Makers of switch-mode power supplies, chargers and small welders wind their own transformers on standard bobbins. They need the magnetic core that goes with the bobbin: an ETD49 core pair, two loose pieces that close the magnetic path through and around the winding. The transformer maker pushes them onto the bobbin by hand and holds them with two spring clips, which press with about 50 N in all outside the winding on either side. The windings carry no direct current, so the core need not store energy.

The transformer works indoors in still air, and the core may reach 100 °C. Bobbins and clips are bought to fit IEC 61185 cores, so their sizes are fixed.

The maker is a magnetic-core factory. It can pay for one shape of forming tool, and one finishing pass takes at most 0.5 mm off a face.

| Target or limit | Value |
|---|---|
| Yearly volume | 500,000 pairs |
| Bobbin bore, round | 17.0 mm; must slide on by hand |
| Clear room for the bobbin's round flanges | at least 36.1 mm across |
| Clear room for the bobbin's length | at least 35.4 mm |
| Closed pair along the bore, under the clips | 49.0 to 49.8 mm |
| Length across the bore | at most 49.8 mm |
| Depth | at most 16.7 mm |
| Voltage at 100 kHz, sine | at least 8 V rms a turn |
| Core loss at that voltage | at most 2 W |
| Inductance factor | at least 4,000 nH |
| Mass of the pair | at most 140 g |
| Works cost of the pair | at most €1.50 |

The designer's answer:

**What the winding and the bobbin ask**

1. **Flux.** 8 V a turn at 100 kHz needs a peak flux of 8 / (4.44 × 100,000) = 18 µWb. I aim for about 0.1 T, because loss climbs steeply with flux density: at 0.2 T a core of this size would lose about 7 W against the 2 W allowed. So every section of the path needs about 180 mm².

2. **Air.** With no direct current to store energy for, any air in the path only costs inductance. The joints must be as close as the factory can make them.

3. **Force.** The clips' 50 N is small. What matters is that it runs straight down through the core and doesn't bend it.

**Choosing the magnetic material**

4. **Manganese-zinc power ferrite, uncoated.** The inductance target needs an effective permeability of about 1,700 over a path of some 114 mm.
   - Pressed iron-alloy powder typically has a permeability of about 125, which gives some 290 nH.
   - Silicon steel has the permeability, but eddy currents rule it out at 100 kHz, and this volume of it would weigh nearly 200 g.
   - The ferrite grade has an initial permeability of about 3,300 and saturates at about 0.41 T at 100 °C, four times the working flux density.

**Where to split the loop**

5. **Two identical E-shaped halves, meeting at mid-length.** The alternative is one long E closed by a flat bar. That needs a second tool shape, which the brief rules out. Its legs would also be 36.2 mm long, and 1% scatter in firing would move their ends by 0.36 mm. Two equal halves have legs of 18.1 mm and half that scatter.

**Sharing 49 mm between ferrite and window**

6. **Post: 16.3 mm diameter.** Firing scatters sizes by 1 to 2%, so I allow ±0.4 mm. The largest post, 16.7 mm, still enters the 17.0 mm bore. The nominal section is 209 mm².

7. **Depth: 16.3 mm, the same as the post.** With the same ±0.4 mm it just keeps to the 16.7 mm limit.

8. **Outer legs hollowed by an arc about the post.** The arcs are 37.0 mm across, so that 0.9 mm of scatter still leaves 36.1 mm. Flat inner faces at 37.0 mm would leave legs of 6.0 × 16.3 = 98 mm², less than half the post. Thickening them to 6.4 mm would bring the length to 49.8 mm, with nothing left for scatter. The arc follows the round flange and leaves material at the leg's edges, so each leg has 107 mm² within a length of 49.0 mm.

9. **Lands beside the arcs.** An arc running out to the side face would leave a 64° edge. A short flat, 34.2 mm from its opposite number, makes that corner square, and it is then rounded to R 0.5.

10. **Back: 6.6 mm thick.** The flux divides here, so the back needs half the post's section, 104 mm². After its bevels and reliefs it has 106 mm². A 7.0 mm back would cut the pair's window to 35.4 mm, with no tolerance left. At 6.6 mm the window is 2 × 18.1 = 36.2 mm.

**Pressing a brittle E without feather edges**

11. **Dry-press along the post, then fire.** Cutting the window from a solid block would take 18.1 mm at 0.5 mm a pass, far too slow for a million halves a year. Pressing gives the whole E in one stroke. At 15% shrinkage the die is about 57.6 mm long. The shape has two levels on its open side, no undercut and no draft.

12. **Leaning sides on the back.** The post is as wide as the back, so the ledge beside it would taper to nothing where the post touches the side face. Between the legs, each long side therefore leans in by 0.25 mm between 1.0 and 6.35 mm above the back's outer face. At the top of the lean, the post now cuts across the side at a definite angle of about 14°. The lean faces the open side, so it is no undercut.

13. **Bevels that end in a flat.** The back's outer face has a 0.4 mm bevel against chipping, and each floor has a 0.25 mm rim. Both end in a 0.1 mm flat, so the punch has no knife edge there.

**Grinding only two planes**

14. **The three ends in one plane within 0.01 mm, Ra 0.8 µm.** The whole ferrite loop is worth only 114 / 3,300 = 0.035 mm of air. Ends left as fired, with 0.1 mm of air in the path, would give about 2,000 nH. The fired blank has 0.5 mm of stock here.

15. **The back first.** It is ground to 6.6 mm from the floors, with 0.3 mm of stock, which gives a flat seat for grinding the ends. The end stock then has to cover only the scatter of the legs. The bevel is pressed 0.7 mm deep so that 0.4 mm remains, and its corners start at R 0.8 so that they are still round at the bottom.

**Making**

- Powder: one grade and one lot for both halves of a pair.
- Press: 100 to 200 MPa over about 1,100 mm², or 110 to 220 kN.
- Fire, standing on the flat back.
- Grind the back with the floors on two rails, then all three ends together.
- Brush the ground ends lightly, to round their edges to R 0.1.
- Wash, gauge, measure inductance and pack. Length, depth, post and window across the arcs stay as fired.

**Bought parts**

- None in the pair. Bobbin, windings and clips are the transformer maker's.

**Assembly**

1. The core factory sets down one half and lays the second beside it, loose.
2. The transformer maker winds the bobbin and cleans the ground ends.
3. The bobbin slides over the first post.
4. The second half enters from the other end until the legs meet squarely.
5. The clips go on over the outer legs, where the load is compression: 50 N / 214 mm² = 0.23 MPa.

**Check against the brief**

- **Volume, 500,000 pairs:** one tool shape makes the million halves; press and kiln capacity is still to be tested.
- **Bore:** met; at least 0.3 mm of play on diameter.
- **Flange room:** met; 37.0 mm, and 36.1 mm at the tolerance limit.
- **Room for the bobbin's length:** met; 36.2 mm, and 35.8 mm at worst.
- **Closed pair:** met; 49.4 ±0.4 mm.
- **Length and depth:** met by gauging; 49.0 ±0.8 mm and 16.3 ±0.4 mm.
- **Voltage:** met. At 0.1 T the loop, 211 mm² on average, carries 4.44 × 100,000 × 0.1 × 0.000211 = 9.4 V a turn. At 8 V, legs at the worst end of every tolerance run at about 0.1 T, far from saturation.
- **Loss:** to be tested; estimated at 1.3 W at 0.1 T.
- **Inductance factor:** to be tested; estimated at 5,700 nH ±25%, so 4,275 nH at the low end.
- **Mass:** met; 25.7 cm³ at a little over 4.8 g/cm³ is about 124 g, or 130 g if 1.6% oversize all round.
- **Cost:** not costed. One tool shape, pressing to shape, two ground planes and no coating serve it.

**Trade-offs I accept**

- A half whose length strays by more than 1.6% in firing is scrapped.
- Legs that fire 1% tall have 0.69 mm to remove, so those lots go through the end grinder twice.
- Brushing the ground ends costs one more step and about 3% of the contact area. Left sharp, their edges could chip and could cut the hands that push the halves into the bobbin.
- The ferrite is weak in bending, so clips must not press on the middle of the back.
- It conducts slightly, so the bobbin and tape must provide all the insulation.

design.py (build123d, millimetres) builds the pieces and their assembly, and ends with product, the parts list, where each made piece names the folder of its shop programs. Its other words: bodies: what moves as one, the first standing still; joints: a tree, each at 0 in the pose drawn; after: joints that move first; loose: taken away before the rest moves; stops: copies that meet at the end of a range; order: each copy with the way it comes from, and how far; show: about six seconds of the product at work; part_of: the larger machine; yearly: how many are made in a year; spec: the ratings, loads, sizes and flows of such a product; turn: leaves its place by turning; tolerances: datums, sizes and fits that matter, by piece.

FILE: design.py
from math import acos, cos, degrees, radians, sqrt, tan

from build123d import *


# Core half: its post, leg arcs and floor mate with the ETD49 bobbin of IEC 61185
LENGTH = 49.0  # as fired, between the clips: 49.8 at most
HEIGHT = 24.7  # to the ground ends
DEPTH = 16.3
POST_D = 16.3  # enters the bobbin's 17.0 bore
WINDOW_D = 37.0  # across the leg arcs, round the bobbin's flanges: 36.1 at least
WINDOW_H = 18.1  # from the floor to the ground ends: 35.4 at least for the pair
OPENING = 34.2  # between the lands at the ends of the arcs
BACK = HEIGHT - WINDOW_H
LEG_X = (LENGTH + WINDOW_D) / 4  # middle of an outer leg
CORNER_R = 0.5  # long corners of the legs
END_R = 0.1  # edges of the ground ends, brushed so that they neither chip nor cut
BACK_BEVEL = 0.4  # round the back's outer face, against chipping
BEVEL_R = 0.8  # its corners, which stay round through the grinding stock
FLOOR_BEVEL = 0.25  # the rim round each floor
BEVEL_ANGLE = 45
PUNCH_FLAT = 0.1  # each bevel ends in a flat, so that its punch has no feather edge
RELIEF = 0.25  # the back's sides lean in toward the floor, and the post runs out in them
RELIEF_Z = 1.0  # where the lean begins
RIM_Z = BACK - FLOOR_BEVEL  # where it ends
FLOOR_W = DEPTH - 2 * RELIEF

LYING_AT = (-26.8, -44.4, DEPTH / 2)
LYING_TURN = 7.5
LYING = Location(LYING_AT, (-90, LYING_TURN, 0))

# A hand closes the pair: it lifts the lying half and tips it onto the other's ground ends
CLOSED = Location((0, 0, 2 * HEIGHT), (180, 0, 0))
PIVOT = Pos(0, DEPTH, HEIGHT)  # beside the half, in the plane of its ends
LIFT = (CLOSED * PIVOT).position - (LYING * PIVOT).position
SKEW = radians(LYING_TURN / 2)
TIP_AXIS = (-1, tan(SKEW), tan(SKEW))
TIP = 2 * degrees(acos(cos(SKEW) / sqrt(2)))  # a quarter turn that also squares the halves up


def make_core_half(back_stock=0.0, end_stock=0.0):
    """An E with a round post, standing on its back; the blank has grinding stock there and on the three ends."""
    with BuildPart() as half:
        # Full-width foot of the back, and its bevelled outer face
        with BuildSketch(Plane.XY.offset(BACK_BEVEL)):
            RectangleRounded(LENGTH, DEPTH, CORNER_R)
        extrude(amount=RELIEF_Z - BACK_BEVEL)
        with BuildSketch(-Plane.XY.offset(BACK_BEVEL)):
            RectangleRounded(LENGTH - 2 * PUNCH_FLAT, DEPTH - 2 * PUNCH_FLAT, BEVEL_R)
        extrude(amount=BACK_BEVEL + back_stock, taper=BEVEL_ANGLE)

        # Relieved back, from leg to leg
        with BuildSketch(Plane.YZ):
            Polygon((-DEPTH / 2, RELIEF_Z), (DEPTH / 2, RELIEF_Z),
                    (FLOOR_W / 2, RIM_Z), (-FLOOR_W / 2, RIM_Z), align=None)
        extrude(amount=WINDOW_D / 2 + CORNER_R, both=True)

        # Two hollowed legs and the post
        with BuildSketch(Plane.XY.offset(RELIEF_Z)) as legs:
            Rectangle(LENGTH, DEPTH)
            Circle(WINDOW_D / 2, mode=Mode.SUBTRACT)
            Rectangle(OPENING, DEPTH, mode=Mode.SUBTRACT)
            fillet(legs.vertices(), CORNER_R)
            Circle(POST_D / 2)
        uprights = extrude(amount=HEIGHT + end_stock - RELIEF_Z, mode=Mode.PRIVATE)
        if not end_stock:  # brushed only once the ends are ground
            uprights = uprights.fillet(END_R, uprights.edges().group_by(Axis.Z)[-1])
        add(uprights)

        # A floor on each side of the post, bevelled all round
        with BuildSketch(Plane.XY.offset(RIM_Z)) as floors:
            Circle(WINDOW_D / 2 - PUNCH_FLAT)
            Rectangle(OPENING - 2 * PUNCH_FLAT, LENGTH)
            fillet(floors.vertices(), CORNER_R + PUNCH_FLAT)
            Rectangle(LENGTH, FLOOR_W - 2 * PUNCH_FLAT, mode=Mode.INTERSECT)
            Circle(POST_D / 2 + PUNCH_FLAT, mode=Mode.SUBTRACT)
        extrude(amount=FLOOR_BEVEL, taper=BEVEL_ANGLE)
    return half.part


if __name__ == "__main__":
    core_half = make_core_half()
    assembly = Compound(children=[
        Location((0, 0, 0)) * core_half,  # Core half-1
        LYING * core_half,  # Core half-2
    ])

product = {
    "name": "ETD49 ferrite core pair",
    "yearly": 500000,
    "part_of": "switch-mode transformer",  # its maker adds the bobbin, windings and clips
    "pieces": {"Core half": {"folder": "core_half", "material": "ceramic ferrite MnZn", "finish": "#70746f ferrite"}},
    "bodies": {"standing half": ["Core half-1"], "lying half": ["Core half-2"]},
    "joints": [{"name": "close", "type": "turn-slide", "on": "standing half", "moves": "lying half", "loose": True,
                "at": list((LYING * PIVOT).position), "axis": list(LIFT.normalized()), "about": TIP_AXIS,
                "range": {"slide": [0, LIFT.length], "turn": [0, TIP]}, "after": {"close.slide": LIFT.length}}],
    "stops": [{"joint": "close.turn", "at": TIP, "between": ["Core half-2", "Core half-1"]}],
    # The core factory only pairs the halves
    "order": [{"put": ["Core half-1"]}, {"put": ["Core half-2"], "from": [0, 0, 1], "travel": 30}],
    "show": [{"move": {"close.slide": LIFT.length}, "seconds": 2},
             {"move": {"close.turn": TIP}, "seconds": 2.5},
             {"move": {"close.turn": TIP}, "seconds": 1.5}],
    # The ground ends are the datum, in one plane within 0.01: air between the halves costs inductance
    "tolerances": {"Core half": {
        "datums": [[LEG_X, 0, HEIGHT], [POST_D / 2, 0, HEIGHT / 2]],
        "features": [*[{"at": [x, 0, HEIGHT], "place": 0.005, "ra": 0.8} for x in (-LEG_X, 0, LEG_X)],
                     {"at": [0, 0, 0], "place": 0.2},
                     {"at": [(POST_D + WINDOW_D) / 4, 0, BACK], "place": 0.2},
                     # Length and depth, half of each band to either side of the post
                     *[{"at": [side * LENGTH / 2, 0, HEIGHT / 2], "place": 0.4} for side in (-1, 1)],
                     *[{"at": [LEG_X, side * DEPTH / 2, HEIGHT / 2], "place": 0.2} for side in (-1, 1)],
                     {"at": [POST_D / 2, 0, HEIGHT / 2], "size": [-0.4, 0.4]},
                     {"at": [WINDOW_D / 2, 0, HEIGHT / 2], "size": [-0.9, 0.9]}]}},
    "spec": {"mates": [["Core half-1", "ETD core 49"], ["Core half-2", "ETD core 49"]],
             "hz": 100000, "watts_lost": 1.3, "cooling": "AN", "grams": 124},  # loss at 0.1 T, 9.4 V a turn
}
